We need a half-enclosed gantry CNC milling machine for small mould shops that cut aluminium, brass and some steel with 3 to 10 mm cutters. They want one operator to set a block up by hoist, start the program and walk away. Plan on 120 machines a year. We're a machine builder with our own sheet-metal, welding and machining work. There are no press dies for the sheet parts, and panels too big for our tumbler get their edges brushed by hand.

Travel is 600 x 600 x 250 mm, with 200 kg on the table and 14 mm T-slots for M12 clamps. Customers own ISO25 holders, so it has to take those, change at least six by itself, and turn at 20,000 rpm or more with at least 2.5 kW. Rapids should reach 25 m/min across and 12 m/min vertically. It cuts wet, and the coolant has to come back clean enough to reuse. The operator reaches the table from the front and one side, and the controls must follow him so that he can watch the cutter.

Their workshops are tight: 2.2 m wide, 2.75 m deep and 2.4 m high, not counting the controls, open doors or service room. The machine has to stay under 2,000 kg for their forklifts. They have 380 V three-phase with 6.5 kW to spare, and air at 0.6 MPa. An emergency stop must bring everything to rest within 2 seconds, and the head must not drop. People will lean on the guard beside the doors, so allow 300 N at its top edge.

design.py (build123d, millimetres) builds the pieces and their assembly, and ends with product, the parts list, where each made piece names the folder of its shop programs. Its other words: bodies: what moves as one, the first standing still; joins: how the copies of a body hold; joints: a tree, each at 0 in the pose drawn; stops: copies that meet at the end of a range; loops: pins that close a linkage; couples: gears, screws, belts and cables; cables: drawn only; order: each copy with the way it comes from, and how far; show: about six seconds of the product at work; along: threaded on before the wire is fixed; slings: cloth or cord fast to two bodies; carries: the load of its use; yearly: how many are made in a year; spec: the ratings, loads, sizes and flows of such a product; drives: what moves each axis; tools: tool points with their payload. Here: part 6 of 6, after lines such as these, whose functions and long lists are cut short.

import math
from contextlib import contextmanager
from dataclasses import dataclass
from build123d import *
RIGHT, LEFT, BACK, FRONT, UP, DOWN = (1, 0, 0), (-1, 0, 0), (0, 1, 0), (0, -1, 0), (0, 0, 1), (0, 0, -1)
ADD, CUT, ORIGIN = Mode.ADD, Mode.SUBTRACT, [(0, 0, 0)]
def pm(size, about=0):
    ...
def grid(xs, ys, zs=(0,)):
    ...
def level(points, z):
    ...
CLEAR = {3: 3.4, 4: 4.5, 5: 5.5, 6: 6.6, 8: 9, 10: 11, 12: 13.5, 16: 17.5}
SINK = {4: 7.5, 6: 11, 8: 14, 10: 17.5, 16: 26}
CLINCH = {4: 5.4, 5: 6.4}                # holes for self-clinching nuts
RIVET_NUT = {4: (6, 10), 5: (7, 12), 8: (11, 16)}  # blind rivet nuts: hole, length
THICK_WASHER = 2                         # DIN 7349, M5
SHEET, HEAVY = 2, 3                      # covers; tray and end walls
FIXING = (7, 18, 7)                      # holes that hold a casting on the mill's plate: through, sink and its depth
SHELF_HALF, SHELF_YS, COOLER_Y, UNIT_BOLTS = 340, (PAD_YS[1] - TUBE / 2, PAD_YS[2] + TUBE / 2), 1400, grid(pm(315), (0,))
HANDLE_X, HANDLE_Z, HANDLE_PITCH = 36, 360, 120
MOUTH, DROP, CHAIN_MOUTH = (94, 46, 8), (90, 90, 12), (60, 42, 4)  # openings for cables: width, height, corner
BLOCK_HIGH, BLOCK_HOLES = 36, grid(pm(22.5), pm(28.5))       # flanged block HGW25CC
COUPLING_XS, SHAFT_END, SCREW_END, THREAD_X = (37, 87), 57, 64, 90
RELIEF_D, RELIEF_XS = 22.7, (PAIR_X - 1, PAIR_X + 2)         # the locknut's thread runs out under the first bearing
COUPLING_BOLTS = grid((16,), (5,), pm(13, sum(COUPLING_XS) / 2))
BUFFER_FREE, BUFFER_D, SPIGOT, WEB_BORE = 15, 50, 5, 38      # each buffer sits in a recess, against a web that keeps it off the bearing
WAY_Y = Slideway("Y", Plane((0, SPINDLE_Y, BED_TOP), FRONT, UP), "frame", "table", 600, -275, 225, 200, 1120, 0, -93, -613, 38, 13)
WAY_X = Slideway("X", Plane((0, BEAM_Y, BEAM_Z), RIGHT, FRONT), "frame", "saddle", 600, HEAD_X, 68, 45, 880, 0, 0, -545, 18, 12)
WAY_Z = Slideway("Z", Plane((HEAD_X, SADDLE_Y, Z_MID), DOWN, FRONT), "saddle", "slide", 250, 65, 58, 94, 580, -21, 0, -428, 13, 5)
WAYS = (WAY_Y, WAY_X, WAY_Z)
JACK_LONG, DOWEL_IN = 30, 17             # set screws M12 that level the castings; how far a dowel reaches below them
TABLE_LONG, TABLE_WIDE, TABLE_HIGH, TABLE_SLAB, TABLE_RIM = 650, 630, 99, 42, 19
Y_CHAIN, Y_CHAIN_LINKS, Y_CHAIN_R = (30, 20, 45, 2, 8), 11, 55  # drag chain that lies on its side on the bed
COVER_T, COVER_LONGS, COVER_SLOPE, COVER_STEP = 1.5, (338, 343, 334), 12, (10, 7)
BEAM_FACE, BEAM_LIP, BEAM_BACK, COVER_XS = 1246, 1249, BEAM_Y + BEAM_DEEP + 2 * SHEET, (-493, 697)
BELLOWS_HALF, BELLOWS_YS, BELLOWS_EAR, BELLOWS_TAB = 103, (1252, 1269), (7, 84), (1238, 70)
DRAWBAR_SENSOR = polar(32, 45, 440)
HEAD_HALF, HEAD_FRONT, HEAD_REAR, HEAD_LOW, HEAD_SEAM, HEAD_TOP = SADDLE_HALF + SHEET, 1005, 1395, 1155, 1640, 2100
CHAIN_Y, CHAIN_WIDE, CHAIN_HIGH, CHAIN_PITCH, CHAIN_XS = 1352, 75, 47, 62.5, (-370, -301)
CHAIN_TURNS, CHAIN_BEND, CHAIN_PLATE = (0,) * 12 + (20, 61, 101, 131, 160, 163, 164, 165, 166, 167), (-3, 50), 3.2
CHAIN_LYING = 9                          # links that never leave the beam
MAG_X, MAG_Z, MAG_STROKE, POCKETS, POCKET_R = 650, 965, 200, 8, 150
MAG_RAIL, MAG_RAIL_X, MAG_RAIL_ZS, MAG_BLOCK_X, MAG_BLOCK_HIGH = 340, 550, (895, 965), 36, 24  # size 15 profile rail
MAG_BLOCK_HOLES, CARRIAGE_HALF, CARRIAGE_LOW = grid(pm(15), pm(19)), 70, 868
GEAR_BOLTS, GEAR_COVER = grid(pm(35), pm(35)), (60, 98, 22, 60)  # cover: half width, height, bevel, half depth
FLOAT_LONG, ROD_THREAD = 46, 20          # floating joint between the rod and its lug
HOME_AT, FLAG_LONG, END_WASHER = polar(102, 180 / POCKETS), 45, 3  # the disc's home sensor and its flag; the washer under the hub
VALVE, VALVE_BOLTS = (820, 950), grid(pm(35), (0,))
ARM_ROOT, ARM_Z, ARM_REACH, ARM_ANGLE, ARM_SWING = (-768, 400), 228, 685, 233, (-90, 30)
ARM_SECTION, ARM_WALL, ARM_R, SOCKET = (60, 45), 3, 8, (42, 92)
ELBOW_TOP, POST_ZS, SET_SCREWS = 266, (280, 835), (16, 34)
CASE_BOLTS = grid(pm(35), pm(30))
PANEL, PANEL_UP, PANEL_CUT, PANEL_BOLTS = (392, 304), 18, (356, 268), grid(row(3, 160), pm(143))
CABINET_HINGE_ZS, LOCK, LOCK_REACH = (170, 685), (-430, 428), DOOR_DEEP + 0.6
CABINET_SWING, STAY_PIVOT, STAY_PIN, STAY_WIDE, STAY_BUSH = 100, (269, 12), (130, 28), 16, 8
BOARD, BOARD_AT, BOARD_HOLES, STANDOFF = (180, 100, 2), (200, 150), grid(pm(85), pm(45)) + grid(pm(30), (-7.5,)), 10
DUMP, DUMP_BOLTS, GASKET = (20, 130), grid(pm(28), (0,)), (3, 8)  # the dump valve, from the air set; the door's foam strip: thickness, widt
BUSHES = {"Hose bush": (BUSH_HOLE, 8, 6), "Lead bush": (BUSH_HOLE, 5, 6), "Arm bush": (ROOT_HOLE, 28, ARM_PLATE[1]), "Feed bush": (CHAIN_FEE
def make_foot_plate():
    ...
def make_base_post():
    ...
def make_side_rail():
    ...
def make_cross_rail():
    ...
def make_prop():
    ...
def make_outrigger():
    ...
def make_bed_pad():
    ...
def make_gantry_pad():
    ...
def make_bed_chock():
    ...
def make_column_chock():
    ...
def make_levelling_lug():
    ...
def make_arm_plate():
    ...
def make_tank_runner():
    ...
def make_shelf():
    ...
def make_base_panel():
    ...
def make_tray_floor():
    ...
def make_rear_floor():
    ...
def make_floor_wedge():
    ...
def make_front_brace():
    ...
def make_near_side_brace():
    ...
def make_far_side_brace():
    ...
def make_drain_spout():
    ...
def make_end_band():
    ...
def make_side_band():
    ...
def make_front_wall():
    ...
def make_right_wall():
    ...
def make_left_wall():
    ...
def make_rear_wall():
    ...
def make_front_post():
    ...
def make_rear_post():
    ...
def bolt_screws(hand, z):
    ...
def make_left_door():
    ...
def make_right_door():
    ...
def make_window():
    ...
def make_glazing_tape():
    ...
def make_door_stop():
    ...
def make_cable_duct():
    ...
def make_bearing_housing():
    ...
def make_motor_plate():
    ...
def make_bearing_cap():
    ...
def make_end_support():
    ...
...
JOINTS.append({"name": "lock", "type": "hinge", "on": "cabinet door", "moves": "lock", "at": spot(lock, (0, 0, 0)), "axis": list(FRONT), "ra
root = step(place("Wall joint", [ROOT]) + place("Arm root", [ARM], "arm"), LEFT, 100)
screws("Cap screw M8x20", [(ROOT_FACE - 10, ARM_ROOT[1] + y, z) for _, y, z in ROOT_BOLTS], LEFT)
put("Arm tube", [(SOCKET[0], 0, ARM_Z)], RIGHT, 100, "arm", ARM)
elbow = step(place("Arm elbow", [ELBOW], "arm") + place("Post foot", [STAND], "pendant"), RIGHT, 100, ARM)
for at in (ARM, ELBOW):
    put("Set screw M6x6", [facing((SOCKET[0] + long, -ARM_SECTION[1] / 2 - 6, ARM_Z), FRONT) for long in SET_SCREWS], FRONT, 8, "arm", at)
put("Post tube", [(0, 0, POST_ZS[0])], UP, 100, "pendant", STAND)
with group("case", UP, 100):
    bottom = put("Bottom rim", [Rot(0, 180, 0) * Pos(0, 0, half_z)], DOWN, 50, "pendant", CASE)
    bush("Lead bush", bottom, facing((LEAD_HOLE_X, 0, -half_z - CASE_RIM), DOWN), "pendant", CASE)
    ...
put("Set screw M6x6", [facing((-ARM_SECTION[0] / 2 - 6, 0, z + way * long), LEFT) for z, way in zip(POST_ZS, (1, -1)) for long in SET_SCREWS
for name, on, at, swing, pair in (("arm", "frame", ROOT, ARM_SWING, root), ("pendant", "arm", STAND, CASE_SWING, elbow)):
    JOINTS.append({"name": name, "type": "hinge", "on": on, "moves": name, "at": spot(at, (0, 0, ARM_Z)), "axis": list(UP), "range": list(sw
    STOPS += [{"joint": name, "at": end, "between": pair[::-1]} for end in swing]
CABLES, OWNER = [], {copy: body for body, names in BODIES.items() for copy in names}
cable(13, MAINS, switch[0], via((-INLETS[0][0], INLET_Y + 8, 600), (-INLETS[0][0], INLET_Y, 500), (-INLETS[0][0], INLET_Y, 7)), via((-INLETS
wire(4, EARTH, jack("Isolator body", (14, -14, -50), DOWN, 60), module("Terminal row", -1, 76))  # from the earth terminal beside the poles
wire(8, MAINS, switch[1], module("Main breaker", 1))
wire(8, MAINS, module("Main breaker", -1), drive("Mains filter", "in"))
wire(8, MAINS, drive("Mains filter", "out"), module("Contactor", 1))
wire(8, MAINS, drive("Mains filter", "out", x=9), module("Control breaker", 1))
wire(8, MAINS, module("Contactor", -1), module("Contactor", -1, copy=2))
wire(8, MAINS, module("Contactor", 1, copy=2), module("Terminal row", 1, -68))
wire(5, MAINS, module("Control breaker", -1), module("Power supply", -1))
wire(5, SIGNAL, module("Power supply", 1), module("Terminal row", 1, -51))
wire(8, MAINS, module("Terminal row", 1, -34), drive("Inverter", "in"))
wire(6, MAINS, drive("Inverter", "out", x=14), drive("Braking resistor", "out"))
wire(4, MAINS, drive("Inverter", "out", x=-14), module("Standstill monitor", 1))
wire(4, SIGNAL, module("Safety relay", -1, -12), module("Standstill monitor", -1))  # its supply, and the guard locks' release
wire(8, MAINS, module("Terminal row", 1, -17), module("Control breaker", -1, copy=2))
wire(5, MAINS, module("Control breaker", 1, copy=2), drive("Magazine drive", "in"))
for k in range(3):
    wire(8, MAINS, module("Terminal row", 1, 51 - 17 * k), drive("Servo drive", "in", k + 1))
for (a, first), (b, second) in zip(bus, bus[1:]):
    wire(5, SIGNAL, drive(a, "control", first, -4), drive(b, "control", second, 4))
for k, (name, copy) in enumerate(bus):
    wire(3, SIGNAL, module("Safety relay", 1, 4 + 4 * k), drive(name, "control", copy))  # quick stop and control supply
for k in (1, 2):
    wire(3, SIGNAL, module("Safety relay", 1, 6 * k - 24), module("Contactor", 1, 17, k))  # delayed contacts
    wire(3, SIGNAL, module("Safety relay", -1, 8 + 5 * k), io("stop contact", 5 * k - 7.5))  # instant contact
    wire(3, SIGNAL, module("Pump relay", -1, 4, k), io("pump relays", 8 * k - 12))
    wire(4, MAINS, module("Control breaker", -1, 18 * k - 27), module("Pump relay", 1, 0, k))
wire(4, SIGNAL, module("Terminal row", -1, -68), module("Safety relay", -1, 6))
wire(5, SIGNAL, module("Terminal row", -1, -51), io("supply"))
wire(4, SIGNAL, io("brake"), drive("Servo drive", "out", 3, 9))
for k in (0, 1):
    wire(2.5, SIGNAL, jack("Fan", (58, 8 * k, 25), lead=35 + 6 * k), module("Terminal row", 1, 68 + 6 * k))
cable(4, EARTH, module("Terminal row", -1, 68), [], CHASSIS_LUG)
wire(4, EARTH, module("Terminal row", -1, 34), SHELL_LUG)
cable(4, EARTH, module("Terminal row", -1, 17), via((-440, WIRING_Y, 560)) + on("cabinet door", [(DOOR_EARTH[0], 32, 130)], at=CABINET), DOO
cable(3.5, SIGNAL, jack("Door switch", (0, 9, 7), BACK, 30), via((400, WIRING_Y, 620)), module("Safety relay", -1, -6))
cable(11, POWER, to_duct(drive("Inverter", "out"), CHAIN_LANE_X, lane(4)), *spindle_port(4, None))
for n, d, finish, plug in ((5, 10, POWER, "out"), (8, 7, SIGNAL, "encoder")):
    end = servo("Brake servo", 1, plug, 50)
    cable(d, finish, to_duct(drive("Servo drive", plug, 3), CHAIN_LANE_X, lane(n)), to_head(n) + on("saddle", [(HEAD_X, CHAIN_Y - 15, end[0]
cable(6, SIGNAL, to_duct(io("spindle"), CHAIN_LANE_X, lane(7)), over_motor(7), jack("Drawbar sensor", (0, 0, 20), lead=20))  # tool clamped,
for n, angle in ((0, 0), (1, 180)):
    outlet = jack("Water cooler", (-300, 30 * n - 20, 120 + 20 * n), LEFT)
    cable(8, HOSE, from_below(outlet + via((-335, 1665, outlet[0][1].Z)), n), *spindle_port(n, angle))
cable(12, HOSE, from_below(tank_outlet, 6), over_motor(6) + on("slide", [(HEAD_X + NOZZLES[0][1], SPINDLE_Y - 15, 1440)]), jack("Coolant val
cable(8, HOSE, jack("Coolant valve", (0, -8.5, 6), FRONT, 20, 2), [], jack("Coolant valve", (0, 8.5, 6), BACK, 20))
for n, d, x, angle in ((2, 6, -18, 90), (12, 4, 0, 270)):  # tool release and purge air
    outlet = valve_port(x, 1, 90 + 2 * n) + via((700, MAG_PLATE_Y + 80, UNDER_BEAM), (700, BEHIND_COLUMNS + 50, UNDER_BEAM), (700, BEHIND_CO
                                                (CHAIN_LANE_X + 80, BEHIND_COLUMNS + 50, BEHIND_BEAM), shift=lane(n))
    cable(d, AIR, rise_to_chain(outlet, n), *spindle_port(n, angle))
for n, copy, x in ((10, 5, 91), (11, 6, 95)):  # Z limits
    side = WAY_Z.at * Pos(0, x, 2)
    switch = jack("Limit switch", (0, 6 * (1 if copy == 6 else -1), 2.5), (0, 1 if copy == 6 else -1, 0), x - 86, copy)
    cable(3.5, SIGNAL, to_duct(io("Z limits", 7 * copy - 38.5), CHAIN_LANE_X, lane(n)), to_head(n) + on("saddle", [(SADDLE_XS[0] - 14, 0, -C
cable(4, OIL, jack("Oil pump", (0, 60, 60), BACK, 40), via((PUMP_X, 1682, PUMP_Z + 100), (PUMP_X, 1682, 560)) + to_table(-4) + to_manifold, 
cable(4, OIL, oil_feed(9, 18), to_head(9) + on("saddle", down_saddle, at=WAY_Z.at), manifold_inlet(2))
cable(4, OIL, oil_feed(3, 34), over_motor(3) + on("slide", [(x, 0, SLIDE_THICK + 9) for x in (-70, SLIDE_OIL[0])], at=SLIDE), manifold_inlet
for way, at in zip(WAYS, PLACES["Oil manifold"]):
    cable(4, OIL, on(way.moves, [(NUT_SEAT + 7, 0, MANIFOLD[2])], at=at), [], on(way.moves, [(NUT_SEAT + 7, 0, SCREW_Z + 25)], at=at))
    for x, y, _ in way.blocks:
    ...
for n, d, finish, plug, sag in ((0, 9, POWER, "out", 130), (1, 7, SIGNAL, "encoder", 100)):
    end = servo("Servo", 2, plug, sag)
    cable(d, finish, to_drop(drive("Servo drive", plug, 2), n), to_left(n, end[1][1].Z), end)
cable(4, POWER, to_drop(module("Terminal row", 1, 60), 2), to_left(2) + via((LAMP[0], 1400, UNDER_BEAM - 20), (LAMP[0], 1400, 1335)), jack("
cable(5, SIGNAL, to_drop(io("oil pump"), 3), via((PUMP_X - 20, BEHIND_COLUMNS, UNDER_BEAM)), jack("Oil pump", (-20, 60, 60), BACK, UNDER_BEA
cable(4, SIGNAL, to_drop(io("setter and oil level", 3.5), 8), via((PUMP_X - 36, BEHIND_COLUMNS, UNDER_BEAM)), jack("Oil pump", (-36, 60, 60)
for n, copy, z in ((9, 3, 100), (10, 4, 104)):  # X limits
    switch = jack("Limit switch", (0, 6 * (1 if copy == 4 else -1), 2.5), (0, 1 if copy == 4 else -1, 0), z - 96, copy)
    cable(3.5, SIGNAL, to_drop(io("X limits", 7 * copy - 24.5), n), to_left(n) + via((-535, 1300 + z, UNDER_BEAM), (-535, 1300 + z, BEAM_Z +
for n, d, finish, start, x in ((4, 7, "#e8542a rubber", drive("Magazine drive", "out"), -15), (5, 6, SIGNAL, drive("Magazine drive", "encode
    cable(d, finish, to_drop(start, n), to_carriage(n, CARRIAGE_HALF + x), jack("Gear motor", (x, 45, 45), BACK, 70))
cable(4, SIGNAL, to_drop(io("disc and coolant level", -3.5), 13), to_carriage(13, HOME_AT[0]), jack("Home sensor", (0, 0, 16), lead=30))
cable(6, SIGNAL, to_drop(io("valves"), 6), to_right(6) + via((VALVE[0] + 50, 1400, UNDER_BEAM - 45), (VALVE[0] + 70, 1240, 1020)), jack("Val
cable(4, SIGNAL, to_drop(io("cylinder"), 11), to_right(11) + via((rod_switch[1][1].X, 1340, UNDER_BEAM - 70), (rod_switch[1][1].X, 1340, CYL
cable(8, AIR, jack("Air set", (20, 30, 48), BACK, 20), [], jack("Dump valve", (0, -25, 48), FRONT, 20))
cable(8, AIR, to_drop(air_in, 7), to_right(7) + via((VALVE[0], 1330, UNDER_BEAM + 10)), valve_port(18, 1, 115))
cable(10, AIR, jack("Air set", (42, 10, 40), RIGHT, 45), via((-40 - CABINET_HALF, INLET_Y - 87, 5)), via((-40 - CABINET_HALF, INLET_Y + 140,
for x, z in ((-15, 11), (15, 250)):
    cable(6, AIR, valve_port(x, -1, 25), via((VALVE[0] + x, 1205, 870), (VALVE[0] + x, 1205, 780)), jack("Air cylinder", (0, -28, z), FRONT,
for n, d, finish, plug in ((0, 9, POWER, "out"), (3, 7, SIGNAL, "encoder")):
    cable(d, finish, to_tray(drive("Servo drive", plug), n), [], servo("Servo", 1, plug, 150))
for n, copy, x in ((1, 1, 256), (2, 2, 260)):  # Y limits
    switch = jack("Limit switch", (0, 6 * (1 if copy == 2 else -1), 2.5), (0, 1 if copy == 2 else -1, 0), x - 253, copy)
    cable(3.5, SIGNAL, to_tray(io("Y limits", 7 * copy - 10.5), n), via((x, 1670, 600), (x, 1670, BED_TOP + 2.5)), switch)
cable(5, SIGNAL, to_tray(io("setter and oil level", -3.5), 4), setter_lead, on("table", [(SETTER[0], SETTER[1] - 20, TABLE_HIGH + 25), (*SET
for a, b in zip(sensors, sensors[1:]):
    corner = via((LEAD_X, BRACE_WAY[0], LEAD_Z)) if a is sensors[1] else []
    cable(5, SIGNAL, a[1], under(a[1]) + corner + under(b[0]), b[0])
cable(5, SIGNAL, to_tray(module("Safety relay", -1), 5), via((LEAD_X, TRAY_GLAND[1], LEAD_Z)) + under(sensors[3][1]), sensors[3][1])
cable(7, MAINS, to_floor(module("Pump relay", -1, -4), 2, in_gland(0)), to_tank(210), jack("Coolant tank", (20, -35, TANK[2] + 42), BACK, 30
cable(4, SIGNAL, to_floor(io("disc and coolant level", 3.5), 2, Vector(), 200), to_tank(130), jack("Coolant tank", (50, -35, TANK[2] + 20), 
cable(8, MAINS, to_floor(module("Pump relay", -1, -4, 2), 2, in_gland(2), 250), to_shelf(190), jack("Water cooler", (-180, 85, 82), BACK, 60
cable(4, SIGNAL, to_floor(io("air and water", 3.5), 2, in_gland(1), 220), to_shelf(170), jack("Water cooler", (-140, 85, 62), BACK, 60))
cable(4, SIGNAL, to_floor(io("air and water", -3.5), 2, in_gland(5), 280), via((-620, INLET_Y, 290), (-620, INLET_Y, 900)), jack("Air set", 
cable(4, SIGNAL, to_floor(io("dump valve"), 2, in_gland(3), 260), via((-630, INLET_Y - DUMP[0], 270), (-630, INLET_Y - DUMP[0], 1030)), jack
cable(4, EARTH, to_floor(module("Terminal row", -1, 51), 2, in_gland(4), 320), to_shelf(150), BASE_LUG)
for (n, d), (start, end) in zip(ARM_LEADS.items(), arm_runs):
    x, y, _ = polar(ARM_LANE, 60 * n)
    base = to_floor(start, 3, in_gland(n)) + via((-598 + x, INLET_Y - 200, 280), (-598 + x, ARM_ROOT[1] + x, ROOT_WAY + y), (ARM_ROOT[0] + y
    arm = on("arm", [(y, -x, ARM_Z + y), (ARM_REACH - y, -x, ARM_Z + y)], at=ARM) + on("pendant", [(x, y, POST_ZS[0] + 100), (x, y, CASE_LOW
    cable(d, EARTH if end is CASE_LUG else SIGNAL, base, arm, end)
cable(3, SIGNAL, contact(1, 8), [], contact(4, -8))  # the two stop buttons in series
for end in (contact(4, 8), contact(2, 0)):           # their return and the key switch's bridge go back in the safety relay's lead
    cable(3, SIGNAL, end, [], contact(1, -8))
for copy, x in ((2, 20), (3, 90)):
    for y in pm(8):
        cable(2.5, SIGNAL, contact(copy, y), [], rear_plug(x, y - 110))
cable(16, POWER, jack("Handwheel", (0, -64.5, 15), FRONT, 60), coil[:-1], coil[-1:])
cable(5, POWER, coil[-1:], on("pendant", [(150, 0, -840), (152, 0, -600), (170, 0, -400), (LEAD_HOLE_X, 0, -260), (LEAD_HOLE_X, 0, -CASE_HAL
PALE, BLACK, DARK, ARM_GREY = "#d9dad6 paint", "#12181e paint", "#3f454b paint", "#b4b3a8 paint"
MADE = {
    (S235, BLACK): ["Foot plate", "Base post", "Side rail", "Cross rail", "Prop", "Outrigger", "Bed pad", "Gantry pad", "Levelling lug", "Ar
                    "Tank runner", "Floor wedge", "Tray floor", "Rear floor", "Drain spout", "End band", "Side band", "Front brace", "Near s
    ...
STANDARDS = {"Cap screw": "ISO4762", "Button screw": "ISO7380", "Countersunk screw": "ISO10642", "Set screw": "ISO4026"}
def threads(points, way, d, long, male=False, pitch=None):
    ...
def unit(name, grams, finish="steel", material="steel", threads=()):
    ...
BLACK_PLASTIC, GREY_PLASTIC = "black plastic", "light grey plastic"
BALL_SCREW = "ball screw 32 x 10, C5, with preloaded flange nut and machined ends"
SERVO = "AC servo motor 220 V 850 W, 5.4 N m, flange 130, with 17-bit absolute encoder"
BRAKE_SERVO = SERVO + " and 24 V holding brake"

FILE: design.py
SPINDLE = "water-cooled spindle motor 380 V 3 kW, 24000 rpm, ISO25, with drawbar and air release"
GEAR_MOTOR = "flat servo gear motor 220 V 100 W, 50:1, with encoder"
CYLINDER_UNIT, LAMP_UNIT = "air cylinder ISO 6432, 25 x 200, with cushions, throttles and end switches", "gooseneck machine lamp, LED 24 V 5 W, on a friction swivel"
CONTROLLER, NOZZLE_UNIT = "CNC controller 24 V 20 W with 8 inch screen and keypad", "jointed coolant hose with cock and nozzle"
HINGE, ROOT_UNIT, ELBOW_UNIT = "surface hinge 40 x 40", "support arm wall joint 60 x 45 with friction swivel", "support arm elbow 60 x 45 with friction swivel"
LOCK_UNIT, END_BEARING = "quarter-turn cabinet lock with detents", "sealed deep groove ball bearing, 25 x 52 x 15"
SCREW_BEARING = "angular contact ball screw bearing 25TAC62B, 25 x 62 x 15"
TANK_UNIT = "coolant tank 50 l with two chip baskets, weirs, level switch and pump 220 V 180 W, 10 m head"
BOLT_UNIT = "barrel bolt 70 with friction spring and keeper"
STEM = threads(ORIGIN, DOWN, 22, 21, True, 1.5)
ARM_SET = threads([(SOCKET[0] + long, -ARM_SECTION[1] / 2 - 6, ARM_Z) for long in SET_SCREWS], BACK, 6, 6)
BOUGHT = {
    "Levelling screw": {"bought": "ISO4017 M20x70"}, "Levelling nut": {"bought": "ISO4035 M20"}, "Rod nut": {"bought": "ISO10511 M10x1.25"}, "Earth nut": {"bought": "ISO4032 M6"},
    **{name: {"bought": "ISO2338 10x45"} for name in ("Column dowel", "Bed dowel", "Home flag")}, **{name: {"bought": "ISO2338 10x24"} for name in ("Housing dowel", "Beam dowel")},
    "Clamp dowel": {"bought": "ISO2338 6x30"}, "Standoff": {"bought": "STANDOFF M3x12"},
    "Bed chock": unit("pourable epoxy chocking resin", 13, "#c9702a plastic", "epoxy"), "Column chock": unit("pourable epoxy chocking resin", 45, "#c9702a plastic", "epoxy"),
    "Bumper": unit("push-on buffer sleeve of cellular polyurethane, 6 x 18, 3 thick", 0.5, "#c98a2b rubber", "TPU"),
    "Slide shoe": unit("snap-on slide shoe for 1.5 mm sheet", 1.2, "white plastic", "acetal"),
    **{name: unit("way wiper strip, polyurethane lip on a tapped steel insert, cut and mitred", 90, "black rubber", "TPU",
                  [thread for at in wiper_bolts(k) for thread in threads([at.offset(-COVER_T).origin], -at.z_dir, 3, 4.9)]) for k, name in enumerate(WIPERS)},
    **{f"Clinch nut M{m}": {"bought": f"CLINCH M{m}"} for m in CLINCH}, **{f"Lock nut M{m}": {"bought": f"ISO10511 M{m}"} for m in (4, 5, 6)},
    **{"Stud " + size: {"bought": "STUD " + size} for size in ("M4x20", "M5x15", "M6x20")},
    **{f"Rivet nut M{m}": unit(f"knurled blind rivet nut M{m}, flush head", round(0.004 * hole * hole * long, 1), "zinc steel", threads=threads([(0, 0, -long / 2)], DOWN, m, long / 2))
       for m, (hole, long) in RIVET_NUT.items()},
    "Washer": {"bought": "ISO7089 M6"}, "Wide washer": unit("heavy washer DIN 7349, 5.3 x 15 x 2", 2.4, "zinc steel"),
    "Short stay bush": unit("steel spacer 6.2 x 8 x 4", 0.6, "zinc steel"), "Long stay bush": unit("steel spacer 6.2 x 8 x 8", 1.3, "zinc steel"),
    "Oil manifold": unit("oil manifold with five metering valves", 100, "brass", "brass"),
    "Small plug": unit("rubber plug for a 14 mm hole", 1.2, "black rubber", "rubber NBR"), "Large plug": unit("rubber plug for a 17.5 mm hole", 1.8, "black rubber", "rubber NBR"),
    "Slot plug": unit("rubber plug for an 18 mm hole", 1.9, "black rubber", "rubber NBR"),
    "Toothed washer": unit("toothed lock washer DIN 6798 M6", 0.35, "zinc steel", "spring steel"),
    "End bearing inner": unit(END_BEARING, 60), "End bearing outer": unit(END_BEARING, 70), "Earth lug": unit("ring terminal M6 for 4 mm2", 2, "tin", "copper"),
    **{way.name + " rail": unit(f"profile rail HGR25, {way.rail} long", round(3.21 * way.rail)) for way in WAYS},
    **{way.name + " ball screw": unit(BALL_SCREW, round(5.5 * (way.support - way.motor - 50)), threads=threads([(0, 0, THREAD_X)], UP, 25, RELIEF_XS[0] - THREAD_X, True, 1.5)) for way in WAYS},
    "Ball nut": unit(BALL_SCREW, 1000),
    "Guide block": unit("linear guide block HGW25CC, flanged, with wipers", 590, threads=threads(level(BLOCK_HOLES, BLOCK_HIGH), DOWN, 8, 14)),
    "Screw bearing inner": unit(SCREW_BEARING, 80), "Screw bearing outer": unit(SCREW_BEARING, 170),
    "Locknut": unit("precision locknut M25 x 1.5 with locking screws", 90, "blackened steel", threads=threads(ORIGIN, UP, 25, 16, pitch=1.5)),
    "Circlip": unit("circlip DIN 471, 25 x 1.2", 2, "blackened steel", "spring steel"),
    "Coupling": unit("clamping disc coupling 44 x 50, bores 22 and 20, 15 N m", 150, "aluminium", "aluminium", threads([(x, -0.75, z) for x, _, z in COUPLING_BOLTS], FRONT, 5, 14)),
    **{name: unit(f"polyurethane ring buffer 50 x 36 x {long + SPIGOT:g}", round(1.2 * (long + SPIGOT)), "#c98a2b rubber", "TPU") for name, long in [("End buffer", BUFFER_FREE)] + [(way.name + " buffer", way.buffer) for way in WAYS]},
    "Servo": unit(SERVO, 4300, BLACK), "Servo rotor": unit(SERVO, 1300), "Brake servo": unit(BRAKE_SERVO, 6100, BLACK), "Brake servo rotor": unit(BRAKE_SERVO, 1300),
    "Limit switch": unit("flat inductive limit sensor 24 V, 12 x 5 x 26", 10, "orange plastic", "PBT"),
    "Tool setter": unit("tool length sensor 24 V", 450, "stainless steel"),
    "Drawbar sensor": unit("inductive sensor M12, 24 V, two outputs", 30, "chrome", "PBT", threads(ORIGIN, DOWN, 12, 12, True, 1)),
    "Spindle": unit(SPINDLE, 11500, "stainless steel", threads=threads([DRAWBAR_SENSOR], DOWN, 12, 14, pitch=1)), "Spindle shaft": unit(SPINDLE, 3000, threads=threads([(0, 0, 56)], UP, 8, 14)),
    "Gripper": unit("four-finger pull stud gripper ISO25", 15, "blackened steel", "spring steel", threads([(0, 0, 56)], UP, 8, 10, True)),
    "Tool holder": unit("tool holder ISO25 ER20 with pull stud and 6 mm cutter", 300),
    "Coolant valve": unit(NOZZLE_UNIT, 110, "brass", "brass", threads(ORIGIN, DOWN, 10, 12, True)), "Nozzle": unit(NOZZLE_UNIT, 20, "#26269a plastic", "acetal"),
    "Magazine rail": unit("profile rail HGR15, 340 long", 490),
    "Magazine block": unit("linear guide block HGW15CC, flanged, with wipers", 170, threads=threads(level(MAG_BLOCK_HOLES, MAG_BLOCK_HIGH), DOWN, 5, 9)),
    "Air cylinder": unit(CYLINDER_UNIT, 350, "aluminium", "aluminium", threads(ORIGIN, DOWN, 22, 22, True, 1.5)),
    "Piston rod": unit(CYLINDER_UNIT, 180, threads=threads([(0, 0, ROD_SHOULDER)], DOWN, 10, ROD_THREAD, True, 1.25)),
    "Thin nut": unit("thin nut M22 x 1.5", 16, threads=threads(ORIGIN, UP, 22, 8, pitch=1.5)),
    "Gear motor": unit(GEAR_MOTOR, 1900, "aluminium", "aluminium", threads(GEAR_BOLTS, UP, 6, 14)), "Gear shaft": unit(GEAR_MOTOR, 350, threads=threads([(0, 0, GEAR_SHAFT_END)], UP, 6, 19)),
    "End washer": unit("shaft end washer 6.6 x 28 x 3", 14, "blackened steel"),
    "Floating joint": unit("floating joint M10 x 1.25 for 25 mm cylinders, 1 mm offset, 5 degrees", 110, "blackened steel",
                           threads=threads(ORIGIN, DOWN, 10, ROD_THREAD, True, 1.25) + threads([(0, 0, FLOAT_LONG)], DOWN, 10, ROD_THREAD + 2, pitch=1.25)),
    "Home sensor": unit("inductive sensor M12, 24 V", 35, "chrome", "PBT", threads(ORIGIN, DOWN, 12, SENSOR_REACH, True, 1)),
    "Sensor nut": unit("thin nut M12 x 1", 4, "chrome", threads=threads(ORIGIN, UP, 12, 4, pitch=1)),
    "Tool fork": unit("ISO25 tool holder clip", 18, BLACK_PLASTIC, "acetal"),
    "Valve block": unit("solenoid valve block 24 V 3 W, three 5/2 valves", 450, "#2b6fb5 plastic", "aluminium"),
    "Oil pump": unit("way oil pump 24 V 15 W with tank, level switch and three outlets", 1800, DARK, "aluminium"),
    "Coolant tank": unit(TANK_UNIT, 19000, BLACK), "Chip basket": unit(TANK_UNIT, 1200, BLACK),
    "Water cooler": unit("spindle water cooler 220 V 100 W with flow switch", 12000, DARK),
    "Air set": unit("air filter, mist separator and regulator with pressure switch, 0.6 MPa", 600, GREY_PLASTIC, "aluminium"),
    **{name: unit("way bellows of coated fabric with end frames, 222 high", round(0.4 * long), "#0c0e16 fabric", "fabric",
                  threads(grid((hand * (long + BELLOWS_EAR[0]),), (BEAM_FACE + SHEET,), pm(BELLOWS_EAR[1])), BACK, 4, 7)) for name, (long, _, hand) in BELLOWS.items()},
    **{name: unit("drag chain 41 x 61, pitch 62.5, with end brackets", 40, BLACK_PLASTIC, "PA6") for name in ("Chain foot", "Outer link", "Inner link", "Chain head")},
    **{name: unit("side-running drag chain 16 x 21, pitch 45, with end brackets", 7, BLACK_PLASTIC, "PA6") for name in ("Y chain foot", "Y outer link", "Y inner link", "Y chain head")},
    "Lock": unit(LOCK_UNIT, 40, "chrome", "zinc", threads(ORIGIN, DOWN, 22, 19, True, 1.5)),
    "Lock core": unit(LOCK_UNIT, 25, "chrome", "zinc", threads([(0, 0, -LOCK_REACH - 2.8)], UP, 5, 10)), "Lock cam": unit(LOCK_UNIT, 22, "zinc steel"),
    "Lamp base": unit(LAMP_UNIT, 120, BLACK_PLASTIC), "Lamp": unit(LAMP_UNIT, 420, BLACK_PLASTIC),
    "Hinge": unit(HINGE, 28, BLACK, "zinc"), "Hinge leaf": unit(HINGE, 22, BLACK, "zinc"),
    "Door handle": unit("bow handle, pitch 120, with M6 brass inserts", 45, BLACK_PLASTIC, "PA6-GF30", threads(grid((0,), (0,), pm(HANDLE_PITCH / 2)), FRONT, 6, 13)),
    **{name: unit(BOLT_UNIT, grams, "brass", "brass", threads(bolt_screws(hand, 0), UP, 4, 5)) for name, grams, hand in (("Bolt case", 60, 1), ("Bolt keeper", 22, -1))},
    "Door bolt": unit(BOLT_UNIT, 20, "brass", "brass"),
    "Door switch": unit("door safety sensor 24 V with a steel keeper", 45, BLACK_PLASTIC, "PBT"), "Door magnet": unit("coded door magnet, holding 30 N", 25, BLACK_PLASTIC, "PBT"),
    "Guard lock": unit("guard lock 24 V 5 W, IP67, locked by spring and released by current, holding 1000 N, with detent and auxiliary release", 350, BLACK_PLASTIC, "PBT"),
    "Guard tongue": unit("coded tongue for the guard lock", 60, "stainless steel"),
    "Servo drive": unit("AC servo drive 220 V 1 kW, 7.6 A, 21 A peak, with 24 V control supply and quick-stop input", 1600, GREY_PLASTIC, "PC"), "Magazine drive": unit("AC servo drive 220 V 100 W, with 24 V control supply and quick-stop input", 800, GREY_PLASTIC, "PC"),
    "Inverter": unit("frequency inverter 380 V 4 kW, 9 A, 800 Hz, with quick-stop input, heat sink and fan", 2600, "dark grey plastic", "PC"), "Braking resistor": unit("braking resistor 150 ohm 400 W", 700, "aluminium", "aluminium"),
    "Mains filter": unit("mains filter 380 V 20 A", 1000), "DIN rail": unit("DIN rail 35 x 7.5, 700 long", 230, "zinc steel"),
    "Main breaker": unit("circuit breaker 380 V, 4 poles, C20", 440, GREY_PLASTIC, "PA6"), "Control breaker": unit("circuit breaker 220 V, 2 poles, C6", 220, GREY_PLASTIC, "PA6"),
    "Contactor": unit("contactor 380 V 18 A, coil 24 V", 480, "dark grey plastic", "PA6"), "Pump relay": unit("relay 220 V 10 A in its socket, coil 24 V", 70, GREY_PLASTIC, "PA6"),
    "Safety relay": unit("two-channel safety relay 24 V with three instant and two delayed contacts, 6 A", 350, "yellow plastic", "PA6"),
    "Standstill monitor": unit("two-channel standstill monitor 24 V for motors on inverters", 300, "yellow plastic", "PA6"),
    "Power supply": unit("power supply 220 V to 24 V 10 A", 1000, "aluminium", "aluminium"), "Terminal row": unit("terminal blocks with earth and fuse terminals, 24 ways", 300, GREY_PLASTIC, "PA6"),
    "Fan": unit("fan 24 V 5 W, 120 x 25", 160, BLACK_PLASTIC, "PBT"), "Isolator": unit("lockable knob of the main isolator", 50, "red plastic", "PA6", STEM),
    "Isolator body": unit("main isolator switch 380 V 25 A, 4 poles, with an unswitched earth terminal", 160, "dark grey plastic", "PA6", threads(ORIGIN, DOWN, 22, 26, pitch=1.5)),
    "Gland": unit("cable gland M40 with multi-hole insert", 45, BLACK_PLASTIC, "PA6", threads(ORIGIN, DOWN, 40, 12, True, 1.5)),
    "Mains gland": unit("cable gland M25 with strain relief, for 13 mm cord", 20, BLACK_PLASTIC, "PA6", threads(ORIGIN, DOWN, 25, 12, True, 1.5)),
    "Mains nut": unit("gland locknut M25 x 1.5", 4, BLACK_PLASTIC, "PA6", threads(ORIGIN, UP, 25, 7, pitch=1.5)),
    **{name: unit(f"push-in rubber grommet for a {hole} mm hole", round(0.001 * (hole ** 2 - bore ** 2) * (long + 5), 1), "black rubber", "rubber NBR") for name, (hole, bore, long) in BUSHES.items()},
    "Duct grommet": unit("brush grommet 94 x 46", 8, "black rubber", "rubber NBR"), "Drop grommet": unit("brush grommet 90 x 90", 9, "black rubber", "rubber NBR"),
    "Beam clamp": unit("split cable clamp and grommet 94 x 46, 13 leads", 75, "black rubber", "rubber NBR"),
    "Cabinet clamp": unit("split cable clamp and grommet 94 x 46, IP54, 20 leads", 75, "black rubber", "rubber NBR"),
    "Filter unit": unit("louvred filter unit 124 x 124 with mat, IP54", 70, GREY_PLASTIC, "ABS"),
    "Glazing tape": unit("double-sided acrylic foam tape 12 x 1", 10, "black rubber", "foam"),
    "Door gasket": unit("self-adhesive closed-cell NBR foam strip 8 x 3", 12, "black rubber", "foam"),
    "Dump valve": unit("3/2 soft-start and dump solenoid valve 24 V 1 W, vents when off", 250, "#2b6fb5 plastic", "aluminium"),
    "Head clamp": unit("split cable clamp and grommet 60 x 42, 13 leads", 45, "black rubber", "rubber NBR"),
    "Slide clamp": unit("split cable clamp and grommet for a 54 mm hole, 8 leads", 35, "black rubber", "rubber NBR"),
    "Case clamp": unit("split cable clamp and grommet for a 25 mm hole, 4 leads", 22, "black rubber", "rubber NBR"),
    "Tube plug": unit("ribbed end plug for 18 x 2 tube", 2, BLACK_PLASTIC, "TPE"),
    "Gland nut": unit("gland locknut M40 x 1.5", 8, BLACK_PLASTIC, "PA6", threads(ORIGIN, UP, 40, 7, pitch=1.5)),
    "Controller": unit(CONTROLLER, 3200, "#232c36 plastic", "PC", threads(PANEL_BOLTS, UP, 4, 7)),
    "Screen": unit(CONTROLLER, 250, "#5c625f plastic", "PC"), "Keypad": unit(CONTROLLER, 80, "#e6e6e0 plastic", "PC"), "Soft keys": unit(CONTROLLER, 40, "#a5a69e plastic", "PC"),
    "Stop button": unit("emergency stop button 22 mm, latching", 35, "#d4282a plastic", "PA6", STEM),
    "Key switch": unit("key switch 22 mm", 40, BLACK_PLASTIC, "PA6", STEM), "Push button": unit("push button 22 mm", 20, BLACK_PLASTIC, "PA6", STEM),
    "Contact block": unit("switch contact block with fixing ring, 22 mm, two contacts", 30, "dark grey plastic", "PA6", threads(ORIGIN, DOWN, 22, 26, pitch=1.5)),
    "Stop ring": unit("yellow legend ring 48 for 22 mm controls", 2, "#d9b41e plastic", "ABS"), "Legend ring": unit("yellow legend ring 40 for 22 mm controls", 1, "#d9b41e plastic", "ABS"),
    "Handwheel": unit("electronic handwheel encoder 5 V, 100 pulses, in its holder", 450, BLACK_PLASTIC, "ABS"),
    "Wall joint": unit(ROOT_UNIT, 800, ARM_GREY, "aluminium"), "Arm root": unit(ROOT_UNIT, 650, ARM_GREY, "aluminium", ARM_SET),
    "Arm elbow": unit(ELBOW_UNIT, 650, ARM_GREY, "aluminium", ARM_SET),
    "Post foot": unit(ELBOW_UNIT, 350, ARM_GREY, "aluminium", threads([(-ARM_SECTION[0] / 2 - 7, 0, POST_ZS[0] + long) for long in SET_SCREWS], RIGHT, 6, 7)),
    "Case coupling": unit("support arm case coupling 60 x 45", 400, ARM_GREY, "aluminium",
                          threads([(-ARM_SECTION[0] / 2 - 7, 0, POST_ZS[1] - long) for long in SET_SCREWS], RIGHT, 6, 7) + threads(level(CASE_BOLTS, CASE_LOW), DOWN, 6, 9)),
}
PIECES = {name: {"folder": name.lower().replace(" ", "_"), "material": material, "finish": finish} for (material, finish), names in MADE.items() for name in names}
PIECES.update({name: {"bought": f"{STANDARDS[name.rpartition(' ')[0]]} {name.rpartition(' ')[2]}"} for name in PLACES if name.rpartition(" ")[0] in STANDARDS}, **BOUGHT)


def with_chain(x):
    """X, and the links at the foot of the chain's bend, which rolls along at about half the saddle's speed."""
    def heading(k):
        k -= x / (1.9 * CHAIN_PITCH)
        return CHAIN_TURNS[int(k)] + (k % 1) * (CHAIN_TURNS[int(k) + 1] - CHAIN_TURNS[int(k)])

    foot = range(CHAIN_LYING, CHAIN_LYING + 5)
    return {"X": x, **{LINK_BODIES[k]: round(heading(k) - heading(k - 1) - CHAIN_TURNS[k] + CHAIN_TURNS[k - 1], 2) for k in foot}}


def with_table(y, middles):
    """Y, and the middle way covers, which are taken along from where they stood."""
    move = with_y_chain(y)
    for side, s in COVER_SIDES.items():
        middles[side] = taken_along(middles[side], table_end(s, y))
        move[side] = middles[side] - MIDDLES[side]
    return move


def show():
    middles, stride = dict(MIDDLES), 60
    return [
        {"move": {"lamp": -45, "Z": -120}, "seconds": 0.7},
        {"move": {**with_chain(-200), "spindle": 720}, "seconds": 0.6},
        *[{"move": with_table(stride * k, middles), "seconds": 0.14, "steady": True} for k in range(1, 9)],
        {"move": {"Z": 50, "spindle": 1440}, "seconds": 0.7},
        {"move": {**with_chain(240), "spindle": 2880}, "seconds": 1.1, "steady": True},
        *[{"move": {**with_table(stride * (8 - k), middles), "spindle": 2880 + 240 * k}, "seconds": 0.16, "steady": True} for k in range(1, 7)],
        {"move": {**with_chain(WAY_X.range[1] - WAY_X.overrun), "Z": -150}, "seconds": 0.7},
        {"move": {"magazine slide": MAG_STROKE, "magazine": 360}, "seconds": 0.9},
    ]


def copies(name, piece):
    return [at * piece for at in PLACES[name]]


if __name__ == "__main__":
    assembly = Compound(children=[
        *copies("Foot plate", make_foot_plate()),  # Foot plate
        *copies("Base post", make_base_post()),  # Base post
        *copies("Side rail", make_side_rail()),  # Side rail
        *copies("Cross rail", make_cross_rail()),  # Cross rail
        *copies("Levelling lug", make_levelling_lug()),  # Levelling lug
        *copies("Shelf", make_shelf()),  # Shelf
        *copies("Tank runner", make_tank_runner()),  # Tank runner
        *copies("Clinch nut M5", make_clinch_nut(5, 8.7)),  # Clinch nut M5
        *copies("Prop", make_prop()),  # Prop
        *copies("Arm plate", make_arm_plate()),  # Arm plate
        *copies("Outrigger", make_outrigger()),  # Outrigger
        *copies("Bed pad", make_bed_pad()),  # Bed pad
        *copies("Gantry pad", make_gantry_pad()),  # Gantry pad
        *copies("Tray floor", make_tray_floor()),  # Tray floor
        *copies("Rear floor", make_rear_floor()),  # Rear floor
        *copies("Floor wedge", make_floor_wedge()),  # Floor wedge
        *copies("Front brace", make_front_brace()),  # Front brace
        *copies("Near side brace", make_near_side_brace()),  # Near side brace

        *copies("Far side brace", make_far_side_brace()),  # Far side brace
        *copies("Stud M5x15", make_stud(5, 15)),  # Stud M5x15
        *copies("Drain spout", make_drain_spout()),  # Drain spout
        *copies("Side band", make_side_band()),  # Side band
        *copies("End band", make_end_band()),  # End band
        *copies("Gland", make_gland(40, 28)),  # Gland
        *copies("Gland nut", make_nut(40, 48, 7)),  # Gland nut
        *copies("Levelling screw", make_levelling_screw()),  # Levelling screw
        *copies("Levelling nut", make_nut(20, 30, 10)),  # Levelling nut
        *copies("Earth lug", make_earth_lug()),  # Earth lug
        *copies("Toothed washer", make_ring(6.4, 11, 0.7)),  # Toothed washer
        *copies("Earth nut", make_nut(6, 10, 5.2)),  # Earth nut
        *copies("Water cooler", make_lugged(600, 170, 210, UNIT_BOLTS)),  # Water cooler
        *copies("Coolant tank", make_coolant_tank()),  # Coolant tank
        *copies("Chip basket", make_chip_basket()),  # Chip basket
        *copies("Rivet nut M5", make_rivet_nut(5)),  # Rivet nut M5
        *copies("Rivet nut M8", make_rivet_nut(8)),  # Rivet nut M8
        *copies("Arm bush", make_bush(*BUSHES["Arm bush"])),  # Arm bush
        *copies("Base panel", make_base_panel()),  # Base panel
        *copies("Bed", make_bed()),  # Bed
        *copies("Bed chock", make_bed_chock()),  # Bed chock
        *copies("Bed dowel", make_dowel(45)),  # Bed dowel
        *copies("Y rail", make_rail(WAY_Y.rail)),  # Y rail
        *copies("Limit switch", make_limit_switch()),  # Limit switch
        *copies("Guide block", make_guide_block()),  # Guide block
        *copies("Y ball screw", make_ball_screw(WAY_Y)),  # Y ball screw
        *copies("Ball nut", make_ball_nut()),  # Ball nut
        *copies("Nut housing", make_nut_housing()),  # Nut housing
        *copies("Oil manifold", make_oil_manifold()),  # Oil manifold
        *copies("Bearing cap", make_bearing_cap()),  # Bearing cap
        *copies("Y buffer", make_buffer(WAY_Y.buffer)),  # Y buffer
        *copies("Screw bearing inner", make_inner_ring(25, 36, 50, 15)),  # Screw bearing inner
        *copies("Screw bearing outer", make_outer_ring(36, 50, 62, 15)),  # Screw bearing outer
        *copies("Bearing housing", make_bearing_housing()),  # Bearing housing
        *copies("Locknut", make_locknut()),  # Locknut
        *copies("End support", make_end_support()),  # End support
        *copies("End buffer", make_buffer(BUFFER_FREE)),  # End buffer
        *copies("End bearing inner", make_inner_ring(25, 33.6, 44, 15)),  # End bearing inner
        *copies("End bearing outer", make_outer_ring(33.6, 44, 52, 15)),  # End bearing outer
        *copies("Circlip", make_circlip()),  # Circlip
        *copies("Housing dowel", make_dowel(24)),  # Housing dowel
        *copies("Motor plate", make_motor_plate()),  # Motor plate
        *copies("Nut spacer", make_nut_spacer()),  # Nut spacer
        *copies("Coupling", make_coupling()),  # Coupling
        *copies("Servo", make_servo(SERVO_LONG)),  # Servo
        *copies("Servo rotor", make_servo_rotor()),  # Servo rotor
        *copies("End wall", make_end_wall()),  # End wall
        *copies("Wide washer", make_ring(5.3, 15, THICK_WASHER)),  # Wide washer
        *copies("Lock nut M5", make_lock_nut(5, 8, 4.7, 6.2)),  # Lock nut M5
        *copies("Cover runner", make_cover_runner()),  # Cover runner
        *copies("Y chain foot", make_y_chain_foot()),  # Y chain foot
        *copies("Y chain head", make_y_chain_head()),  # Y chain head
        *copies("Y outer link", make_chain_link(True, Y_CHAIN)),  # Y outer link
        *copies("Y inner link", make_chain_link(False, Y_CHAIN)),  # Y inner link
        *copies("Table", make_table()),  # Table
        *copies("Small plug", make_hole_plug(SINK[8])),  # Small plug
        *copies("Large plug", make_hole_plug(SINK[10])),  # Large plug
        *copies("Slot plug", make_hole_plug(FIXING[1])),  # Slot plug
        *copies("Lead bush", make_bush(*BUSHES["Lead bush"])),  # Lead bush
        *copies("Tool setter", make_tool_setter()),  # Tool setter
        *copies("End cover", make_end_cover()),  # End cover
        *copies("Middle cover", make_middle_cover()),  # Middle cover
        *copies("Bumper", make_bumper()),  # Bumper
        *copies("Table cover", make_table_cover()),  # Table cover
        *copies("Cover head", make_cover_head()),  # Cover head
        *copies("Table wiper", make_wiper(0)),  # Table wiper
        *copies("Middle wiper", make_wiper(1)),  # Middle wiper
        *copies("Slide shoe", make_slide_shoe()),  # Slide shoe
        *copies("Column", make_column()),  # Column
        *copies("Column dowel", make_dowel(45)),  # Column dowel
        *copies("Column chock", make_column_chock()),  # Column chock
        *copies("Column cover", make_column_cover()),  # Column cover
        *copies("Beam dowel", make_dowel(24)),  # Beam dowel
        *copies("Beam", make_beam()),  # Beam
        *copies("Beam strip", make_beam_strip()),  # Beam strip
        *copies("X rail", make_rail(WAY_X.rail)),  # X rail
        *copies("X ball screw", make_ball_screw(WAY_X)),  # X ball screw
        *copies("X buffer", make_buffer(WAY_X.buffer)),  # X buffer
        *copies("Saddle", make_saddle()),  # Saddle
        *copies("Z rail", make_rail(WAY_Z.rail)),  # Z rail
        *copies("Z ball screw", make_ball_screw(WAY_Z)),  # Z ball screw
        *copies("Z buffer", make_buffer(WAY_Z.buffer)),  # Z buffer
        *copies("Brake servo", make_servo(BRAKE_LONG)),  # Brake servo
        *copies("Brake servo rotor", make_servo_rotor()),  # Brake servo rotor
        *copies("Slide", make_slide()),  # Slide
        *copies("Spindle clamp", make_spindle_clamp()),  # Spindle clamp
        *copies("Clamp dowel", make_dowel(30, 6)),  # Clamp dowel
        *copies("Spindle", make_spindle()),  # Spindle
        *copies("Spindle shaft", make_spindle_shaft()),  # Spindle shaft
        *copies("Drawbar sensor", make_drawbar_sensor()),  # Drawbar sensor
        *copies("Coolant valve", make_coolant_valve()),  # Coolant valve
        *copies("Nozzle", make_nozzle()),  # Nozzle
        *copies("Lead bracket", make_lead_bracket()),  # Lead bracket
        *copies("Slide clamp", make_slide_clamp()),  # Slide clamp
        *copies("Gripper", make_gripper()),  # Gripper
        *copies("Tool holder", make_tool_holder()),  # Tool holder
        *copies("Magazine plate", make_magazine_plate()),  # Magazine plate
        *copies("Cylinder lug", make_cylinder_lug()),  # Cylinder lug
        *copies("Magazine rail", make_rail(MAG_RAIL, 15, 15, 4, 9.5)),  # Magazine rail
        *copies("Magazine block", make_small_block()),  # Magazine block
        *copies("Valve block", make_lugged(54, 60, 45, VALVE_BOLTS, 4)),  # Valve block
        *copies("Air cylinder", make_cylinder()),  # Air cylinder
        *copies("Piston rod", make_piston_rod()),  # Piston rod
        *copies("Thin nut", make_nut(22, 27, 8)),  # Thin nut
        *copies("Magazine carriage", make_magazine_carriage()),  # Magazine carriage
        *copies("Carriage rib", make_carriage_rib()),  # Carriage rib
        *copies("Floating joint", make_floating_joint()),  # Floating joint
        *copies("Magazine hood", make_magazine_hood()),  # Magazine hood
        *copies("Rod lug", make_rod_lug()),  # Rod lug
        *copies("Rod nut", make_lock_nut(10, 16, 8.4, 11.4)),  # Rod nut
        *copies("Gear motor", make_gear_motor()),  # Gear motor
        *copies("Gear shaft", make_gear_shaft()),  # Gear shaft
        *copies("Gear cover", make_gear_cover()),  # Gear cover
        *copies("Gear cover face", make_gear_cover_face()),  # Gear cover face
        *copies("Magazine hub", make_magazine_hub()),  # Magazine hub
        *copies("End washer", make_ring(CLEAR[6], 28, END_WASHER)),  # End washer
        *copies("Home sensor", make_home_sensor()),  # Home sensor
        *copies("Sensor nut", make_nut(12, 17, 4)),  # Sensor nut
        *copies("Home flag", make_dowel(FLAG_LONG)),  # Home flag
        *copies("Magazine disc", make_magazine_disc()),  # Magazine disc
        *copies("Tool fork", make_tool_fork()),  # Tool fork
        *copies("Pump plate", make_pump_plate()),  # Pump plate
        *copies("Oil pump", make_oil_pump()),  # Oil pump
        *copies("Beam cover", make_beam_cover()),  # Beam cover
        *copies("Beam clamp", make_beam_clamp()),  # Beam clamp
        *copies("Left bellows", make_bellows(*BELLOWS["Left bellows"])),  # Left bellows
        *copies("Right bellows", make_bellows(*BELLOWS["Right bellows"])),  # Right bellows
        *copies("Motor cover", make_motor_cover()),  # Motor cover
        *copies("Clinch nut M4", make_clinch_nut(4, 7.9)),  # Clinch nut M4
        *copies("Motor cover back", make_motor_cover_back()),  # Motor cover back
        *copies("Beam end", make_beam_end()),  # Beam end
        *copies("Left head side", make_left_head_side()),  # Left head side
        *copies("Head front", make_head_front()),  # Head front
        *copies("Head tie", make_head_tie()),  # Head tie
        *copies("Right head side", make_right_head_side()),  # Right head side
        *copies("Head clamp", make_head_clamp()),  # Head clamp
        *copies("Head back", make_head_back()),  # Head back
        *copies("Head nose", make_head_nose()),  # Head nose
        *copies("Nose lid", make_nose_lid()),  # Nose lid
        *copies("Chain foot", make_chain_foot()),  # Chain foot
        *copies("Chain head", make_chain_head()),  # Chain head
        *copies("Outer link", make_chain_link(True)),  # Outer link
        *copies("Inner link", make_chain_link(False)),  # Inner link
        *copies("Feed bush", make_bush(*BUSHES["Feed bush"])),  # Feed bush
        *copies("Lamp base", make_lamp_base()),  # Lamp base
        *copies("Lamp", make_lamp()),  # Lamp
        *copies("Cable duct", make_cable_duct()),  # Cable duct
        *copies("Drop grommet", make_grommet(DROP)),  # Drop grommet
        *copies("Front wall", make_front_wall()),  # Front wall
        *copies("Right wall", make_right_wall()),  # Right wall
        *copies("Rear wall", make_rear_wall()),  # Rear wall
        *copies("Left wall", make_left_wall()),  # Left wall
        *copies("Duct grommet", make_grommet(MOUTH)),  # Duct grommet
        *copies("Front post", make_front_post()),  # Front post
        *copies("Rear post", make_rear_post()),  # Rear post
        *copies("Door switch", make_door_switch()),  # Door switch
        *copies("Left door", make_left_door()),  # Left door
        *copies("Stud M4x20", make_stud(4, 20)),  # Stud M4x20
        *copies("Door magnet", make_door_magnet()),  # Door magnet
        *copies("Door stop", make_door_stop()),  # Door stop
        *copies("Guard lock", make_guard_lock()),  # Guard lock
        *copies("Guard tongue", make_guard_tongue()),  # Guard tongue
        *copies("Lock nut M4", make_lock_nut(4, 7, 3.2, 5)),  # Lock nut M4
        *copies("Glazing tape", make_glazing_tape()),  # Glazing tape
        *copies("Window", make_window()),  # Window
        *copies("Door handle", make_door_handle()),  # Door handle
        *copies("Bolt keeper", make_bolt_keeper()),  # Bolt keeper
        *copies("Bolt case", make_bolt_case()),  # Bolt case
        *copies("Door bolt", make_door_bolt()),  # Door bolt
        *copies("Hinge", make_hinge()),  # Hinge
        *copies("Hinge leaf", make_hinge_leaf()),  # Hinge leaf
        *copies("Right door", make_right_door()),  # Right door
        *copies("Cabinet shell", make_cabinet_shell()),  # Cabinet shell
        *copies("Cabinet floor", make_cabinet_floor()),  # Cabinet floor
        *copies("Cabinet roof", make_cabinet_roof()),  # Cabinet roof
        *copies("Stud M6x20", make_stud(6, 20)),  # Stud M6x20
        *copies("Chassis plate", make_chassis_plate()),  # Chassis plate
        *copies("Servo drive", make_drive("Servo drive")),  # Servo drive
        *copies("Magazine drive", make_drive("Magazine drive")),  # Magazine drive
        *copies("Inverter", make_drive("Inverter")),  # Inverter
        *copies("Braking resistor", make_drive("Braking resistor")),  # Braking resistor
        *copies("Mains filter", make_drive("Mains filter")),  # Mains filter
        *copies("DIN rail", make_din_rail()),  # DIN rail
        *copies("Main breaker", make_module("Main breaker")),  # Main breaker
        *copies("Control breaker", make_module("Control breaker")),  # Control breaker
        *copies("Contactor", make_module("Contactor")),  # Contactor
        *copies("Safety relay", make_module("Safety relay")),  # Safety relay
        *copies("Standstill monitor", make_module("Standstill monitor")),  # Standstill monitor
        *copies("Pump relay", make_module("Pump relay")),  # Pump relay
        *copies("Power supply", make_module("Power supply")),  # Power supply
        *copies("Terminal row", make_module("Terminal row")),  # Terminal row
        *copies("Standoff", make_ring(3, 4.2, STANDOFF + SHEET)),  # Standoff
        *copies("IO board", make_io_board()),  # IO board
        *copies("Fan", make_fan()),  # Fan
        *copies("Filter unit", make_filter_unit()),  # Filter unit
        *copies("Dump valve", make_lugged(40, 50, 60, DUMP_BOLTS, 4)),  # Dump valve
        *copies("Cabinet clamp", make_cabinet_clamp()),  # Cabinet clamp
        *copies("Door gasket", make_door_gasket()),  # Door gasket
        *copies("Isolator", make_isolator()),  # Isolator
        *copies("Isolator body", make_contact_block(45, 54, 50)),  # Isolator body
        *copies("Air set", make_air_set()),  # Air set
        *copies("Hose bush", make_bush(*BUSHES["Hose bush"])),  # Hose bush
        *copies("Mains gland", make_gland(25, 13)),  # Mains gland
        *copies("Mains nut", make_nut(25, 32, 7)),  # Mains nut
        *copies("Long stay bush", make_ring(6.2, STAY_BUSH, 8)),  # Long stay bush
        *copies("Cabinet door", make_cabinet_door()),  # Cabinet door
        *copies("Short stay bush", make_ring(6.2, STAY_BUSH, 4)),  # Short stay bush
        *copies("Lock", make_lock()),  # Lock
        *copies("Lock core", make_lock_core()),  # Lock core
        *copies("Lock cam", make_lock_cam()),  # Lock cam
        *copies("Door stay", make_door_stay()),  # Door stay
        *copies("Washer", make_ring(6.4, 12, 1.6)),  # Washer
        *copies("Lock nut M6", make_lock_nut(6, 10, 5.2, 7)),  # Lock nut M6
        *copies("Wall joint", make_wall_joint()),  # Wall joint
        *copies("Arm root", make_arm_root()),  # Arm root
        *copies("Arm tube", make_arm_tube()),  # Arm tube
        *copies("Arm elbow", make_arm_elbow()),  # Arm elbow
        *copies("Post foot", make_post_foot()),  # Post foot
        *copies("Post tube", make_post_tube()),  # Post tube
        *copies("Bottom rim", make_bottom_rim()),  # Bottom rim
        *copies("Case clamp", make_case_clamp()),  # Case clamp
        *copies("Case coupling", make_case_coupling()),  # Case coupling
        *copies("Case corner", make_case_corner()),  # Case corner
        *copies("Left rim", make_left_rim()),  # Left rim
        *copies("Right rim", make_right_rim()),  # Right rim
        *copies("Case front", make_case_front()),  # Case front
        *copies("Top rim", make_top_rim()),  # Top rim
        *copies("Controller", make_controller()),  # Controller
        *copies("Screen", make_screen()),  # Screen
        *copies("Keypad", make_keypad()),  # Keypad
        *copies("Soft keys", make_soft_keys()),  # Soft keys
        *copies("Stop ring", make_ring(22.3, 48, 1)),  # Stop ring
        *copies("Stop button", make_stop_button()),  # Stop button
        *copies("Legend ring", make_ring(22.3, 40, 1)),  # Legend ring
        *copies("Contact block", make_contact_block(30, 30, 44)),  # Contact block
        *copies("Key switch", make_key_switch()),  # Key switch
        *copies("Push button", make_push_button()),  # Push button
        *copies("Rivet nut M4", make_rivet_nut(4)),  # Rivet nut M4
        *copies("Case back", make_case_back()),  # Case back
        *copies("Grip bracket", make_grip_bracket()),  # Grip bracket
        *copies("Grip tube", make_grip_tube()),  # Grip tube
        *copies("Tube plug", make_tube_plug()),  # Tube plug
        *copies("Handwheel", make_handwheel()),  # Handwheel
        *copies("Button screw M3x6", make_button_screw(3, 6)),  # Button screw M3x6
        *copies("Button screw M4x6", make_button_screw(4, 6)),  # Button screw M4x6
        *copies("Button screw M4x8", make_button_screw(4, 8)),  # Button screw M4x8
        *copies("Button screw M4x10", make_button_screw(4, 10)),  # Button screw M4x10
        *copies("Button screw M4x12", make_button_screw(4, 12)),  # Button screw M4x12
        *copies("Button screw M4x16", make_button_screw(4, 16)),  # Button screw M4x16
        *copies("Button screw M4x40", make_button_screw(4, 40)),  # Button screw M4x40
        *copies("Button screw M5x6", make_button_screw(5, 6)),  # Button screw M5x6
        *copies("Button screw M5x8", make_button_screw(5, 8)),  # Button screw M5x8
        *copies("Button screw M5x10", make_button_screw(5, 10)),  # Button screw M5x10
        *copies("Button screw M5x12", make_button_screw(5, 12)),  # Button screw M5x12
        *copies("Button screw M5x16", make_button_screw(5, 16)),  # Button screw M5x16
        *copies("Button screw M6x12", make_button_screw(6, 12)),  # Button screw M6x12
        *copies("Cap screw M3x6", make_cap_screw(3, 6)),  # Cap screw M3x6
        *copies("Cap screw M4x10", make_cap_screw(4, 10)),  # Cap screw M4x10
        *copies("Cap screw M4x16", make_cap_screw(4, 16)),  # Cap screw M4x16
        *copies("Cap screw M4x18", make_cap_screw(4, 18)),  # Cap screw M4x18
        *copies("Cap screw M4x20", make_cap_screw(4, 20)),  # Cap screw M4x20
        *copies("Cap screw M4x25", make_cap_screw(4, 25)),  # Cap screw M4x25
        *copies("Cap screw M5x14", make_cap_screw(5, 14)),  # Cap screw M5x14
        *copies("Cap screw M5x16", make_cap_screw(5, 16)),  # Cap screw M5x16
        *copies("Cap screw M6x12", make_cap_screw(6, 12)),  # Cap screw M6x12
        *copies("Cap screw M6x16", make_cap_screw(6, 16)),  # Cap screw M6x16
        *copies("Cap screw M6x20", make_cap_screw(6, 20)),  # Cap screw M6x20
        *copies("Cap screw M6x25", make_cap_screw(6, 25)),  # Cap screw M6x25
        *copies("Cap screw M8x20", make_cap_screw(8, 20)),  # Cap screw M8x20
        *copies("Cap screw M8x25", make_cap_screw(8, 25)),  # Cap screw M8x25
        *copies("Cap screw M8x30", make_cap_screw(8, 30)),  # Cap screw M8x30
        *copies("Cap screw M8x35", make_cap_screw(8, 35)),  # Cap screw M8x35
        *copies("Cap screw M8x45", make_cap_screw(8, 45)),  # Cap screw M8x45
        *copies("Cap screw M8x50", make_cap_screw(8, 50)),  # Cap screw M8x50
        *copies("Cap screw M10x30", make_cap_screw(10, 30)),  # Cap screw M10x30
        *copies("Cap screw M10x35", make_cap_screw(10, 35)),  # Cap screw M10x35
        *copies("Cap screw M10x55", make_cap_screw(10, 55)),  # Cap screw M10x55
        *copies("Cap screw M16x50", make_cap_screw(16, 50)),  # Cap screw M16x50
        *copies("Cap screw M16x55", make_cap_screw(16, 55)),  # Cap screw M16x55
        *copies("Countersunk screw M3x10", make_countersunk_screw(3, 10)),  # Countersunk screw M3x10
        *copies("Countersunk screw M5x10", make_countersunk_screw(5, 10)),  # Countersunk screw M5x10
        *copies("Set screw M4x4", make_set_screw(4, 4)),  # Set screw M4x4
        *copies("Set screw M6x6", make_set_screw(6, 6)),  # Set screw M6x6
        *copies("Set screw M6x10", make_set_screw(6, 10)),  # Set screw M6x10
        *copies("Set screw M12x30", make_set_screw(12, JACK_LONG)),  # Set screw M12x30
    ])

product = {
    "name": "Half-enclosed gantry CNC milling machine, 600 x 600 x 250",
    "yearly": 120,
    "pieces": PIECES,
    "bodies": BODIES,
    "joins": JOINS,
    "joints": JOINTS,
    "stops": STOPS,
    "couples": COUPLES,
    "loops": [{"between": [LINK_BODIES[-1], "saddle"], "at": [CHAIN_END, CHAIN_Y, CHAIN_TOP], "axis": list(FRONT)},
              {"between": [Y_BODIES[-1], "table"], "at": spot(Y_HEAD, (0, 0, 0)), "axis": list(DOWN)},
              {"between": ["stay", "frame"], "type": "slot", "at": spot(CABINET, (*STAY_PIN, STAY_LOW + 0.3)), "axis": list(UP), "along": turn(STAY, RIGHT)}],
    "drives": DRIVES,
    "slings": [[name + "-1", "frame", "saddle"] for name in BELLOWS],
    "tools": [{"on": "Tool holder-1", "at": spot(NOSE, (0, 0, -70)), "payload_kg": 3}, {"on": "Table-1", "at": spot(TABLE, (0, 0, TABLE_HIGH)), "payload_kg": 200}],
    "carries": [{"on": ["Table-1"], "newtons": 2000}],
    "cables": CABLES,
    "order": STEPS[0],
    "show": show(),
    "spec": {"grams": 1500000,
             "size": [None, None, HEAD_TOP], "volts": 380, "watts": 6500},
}
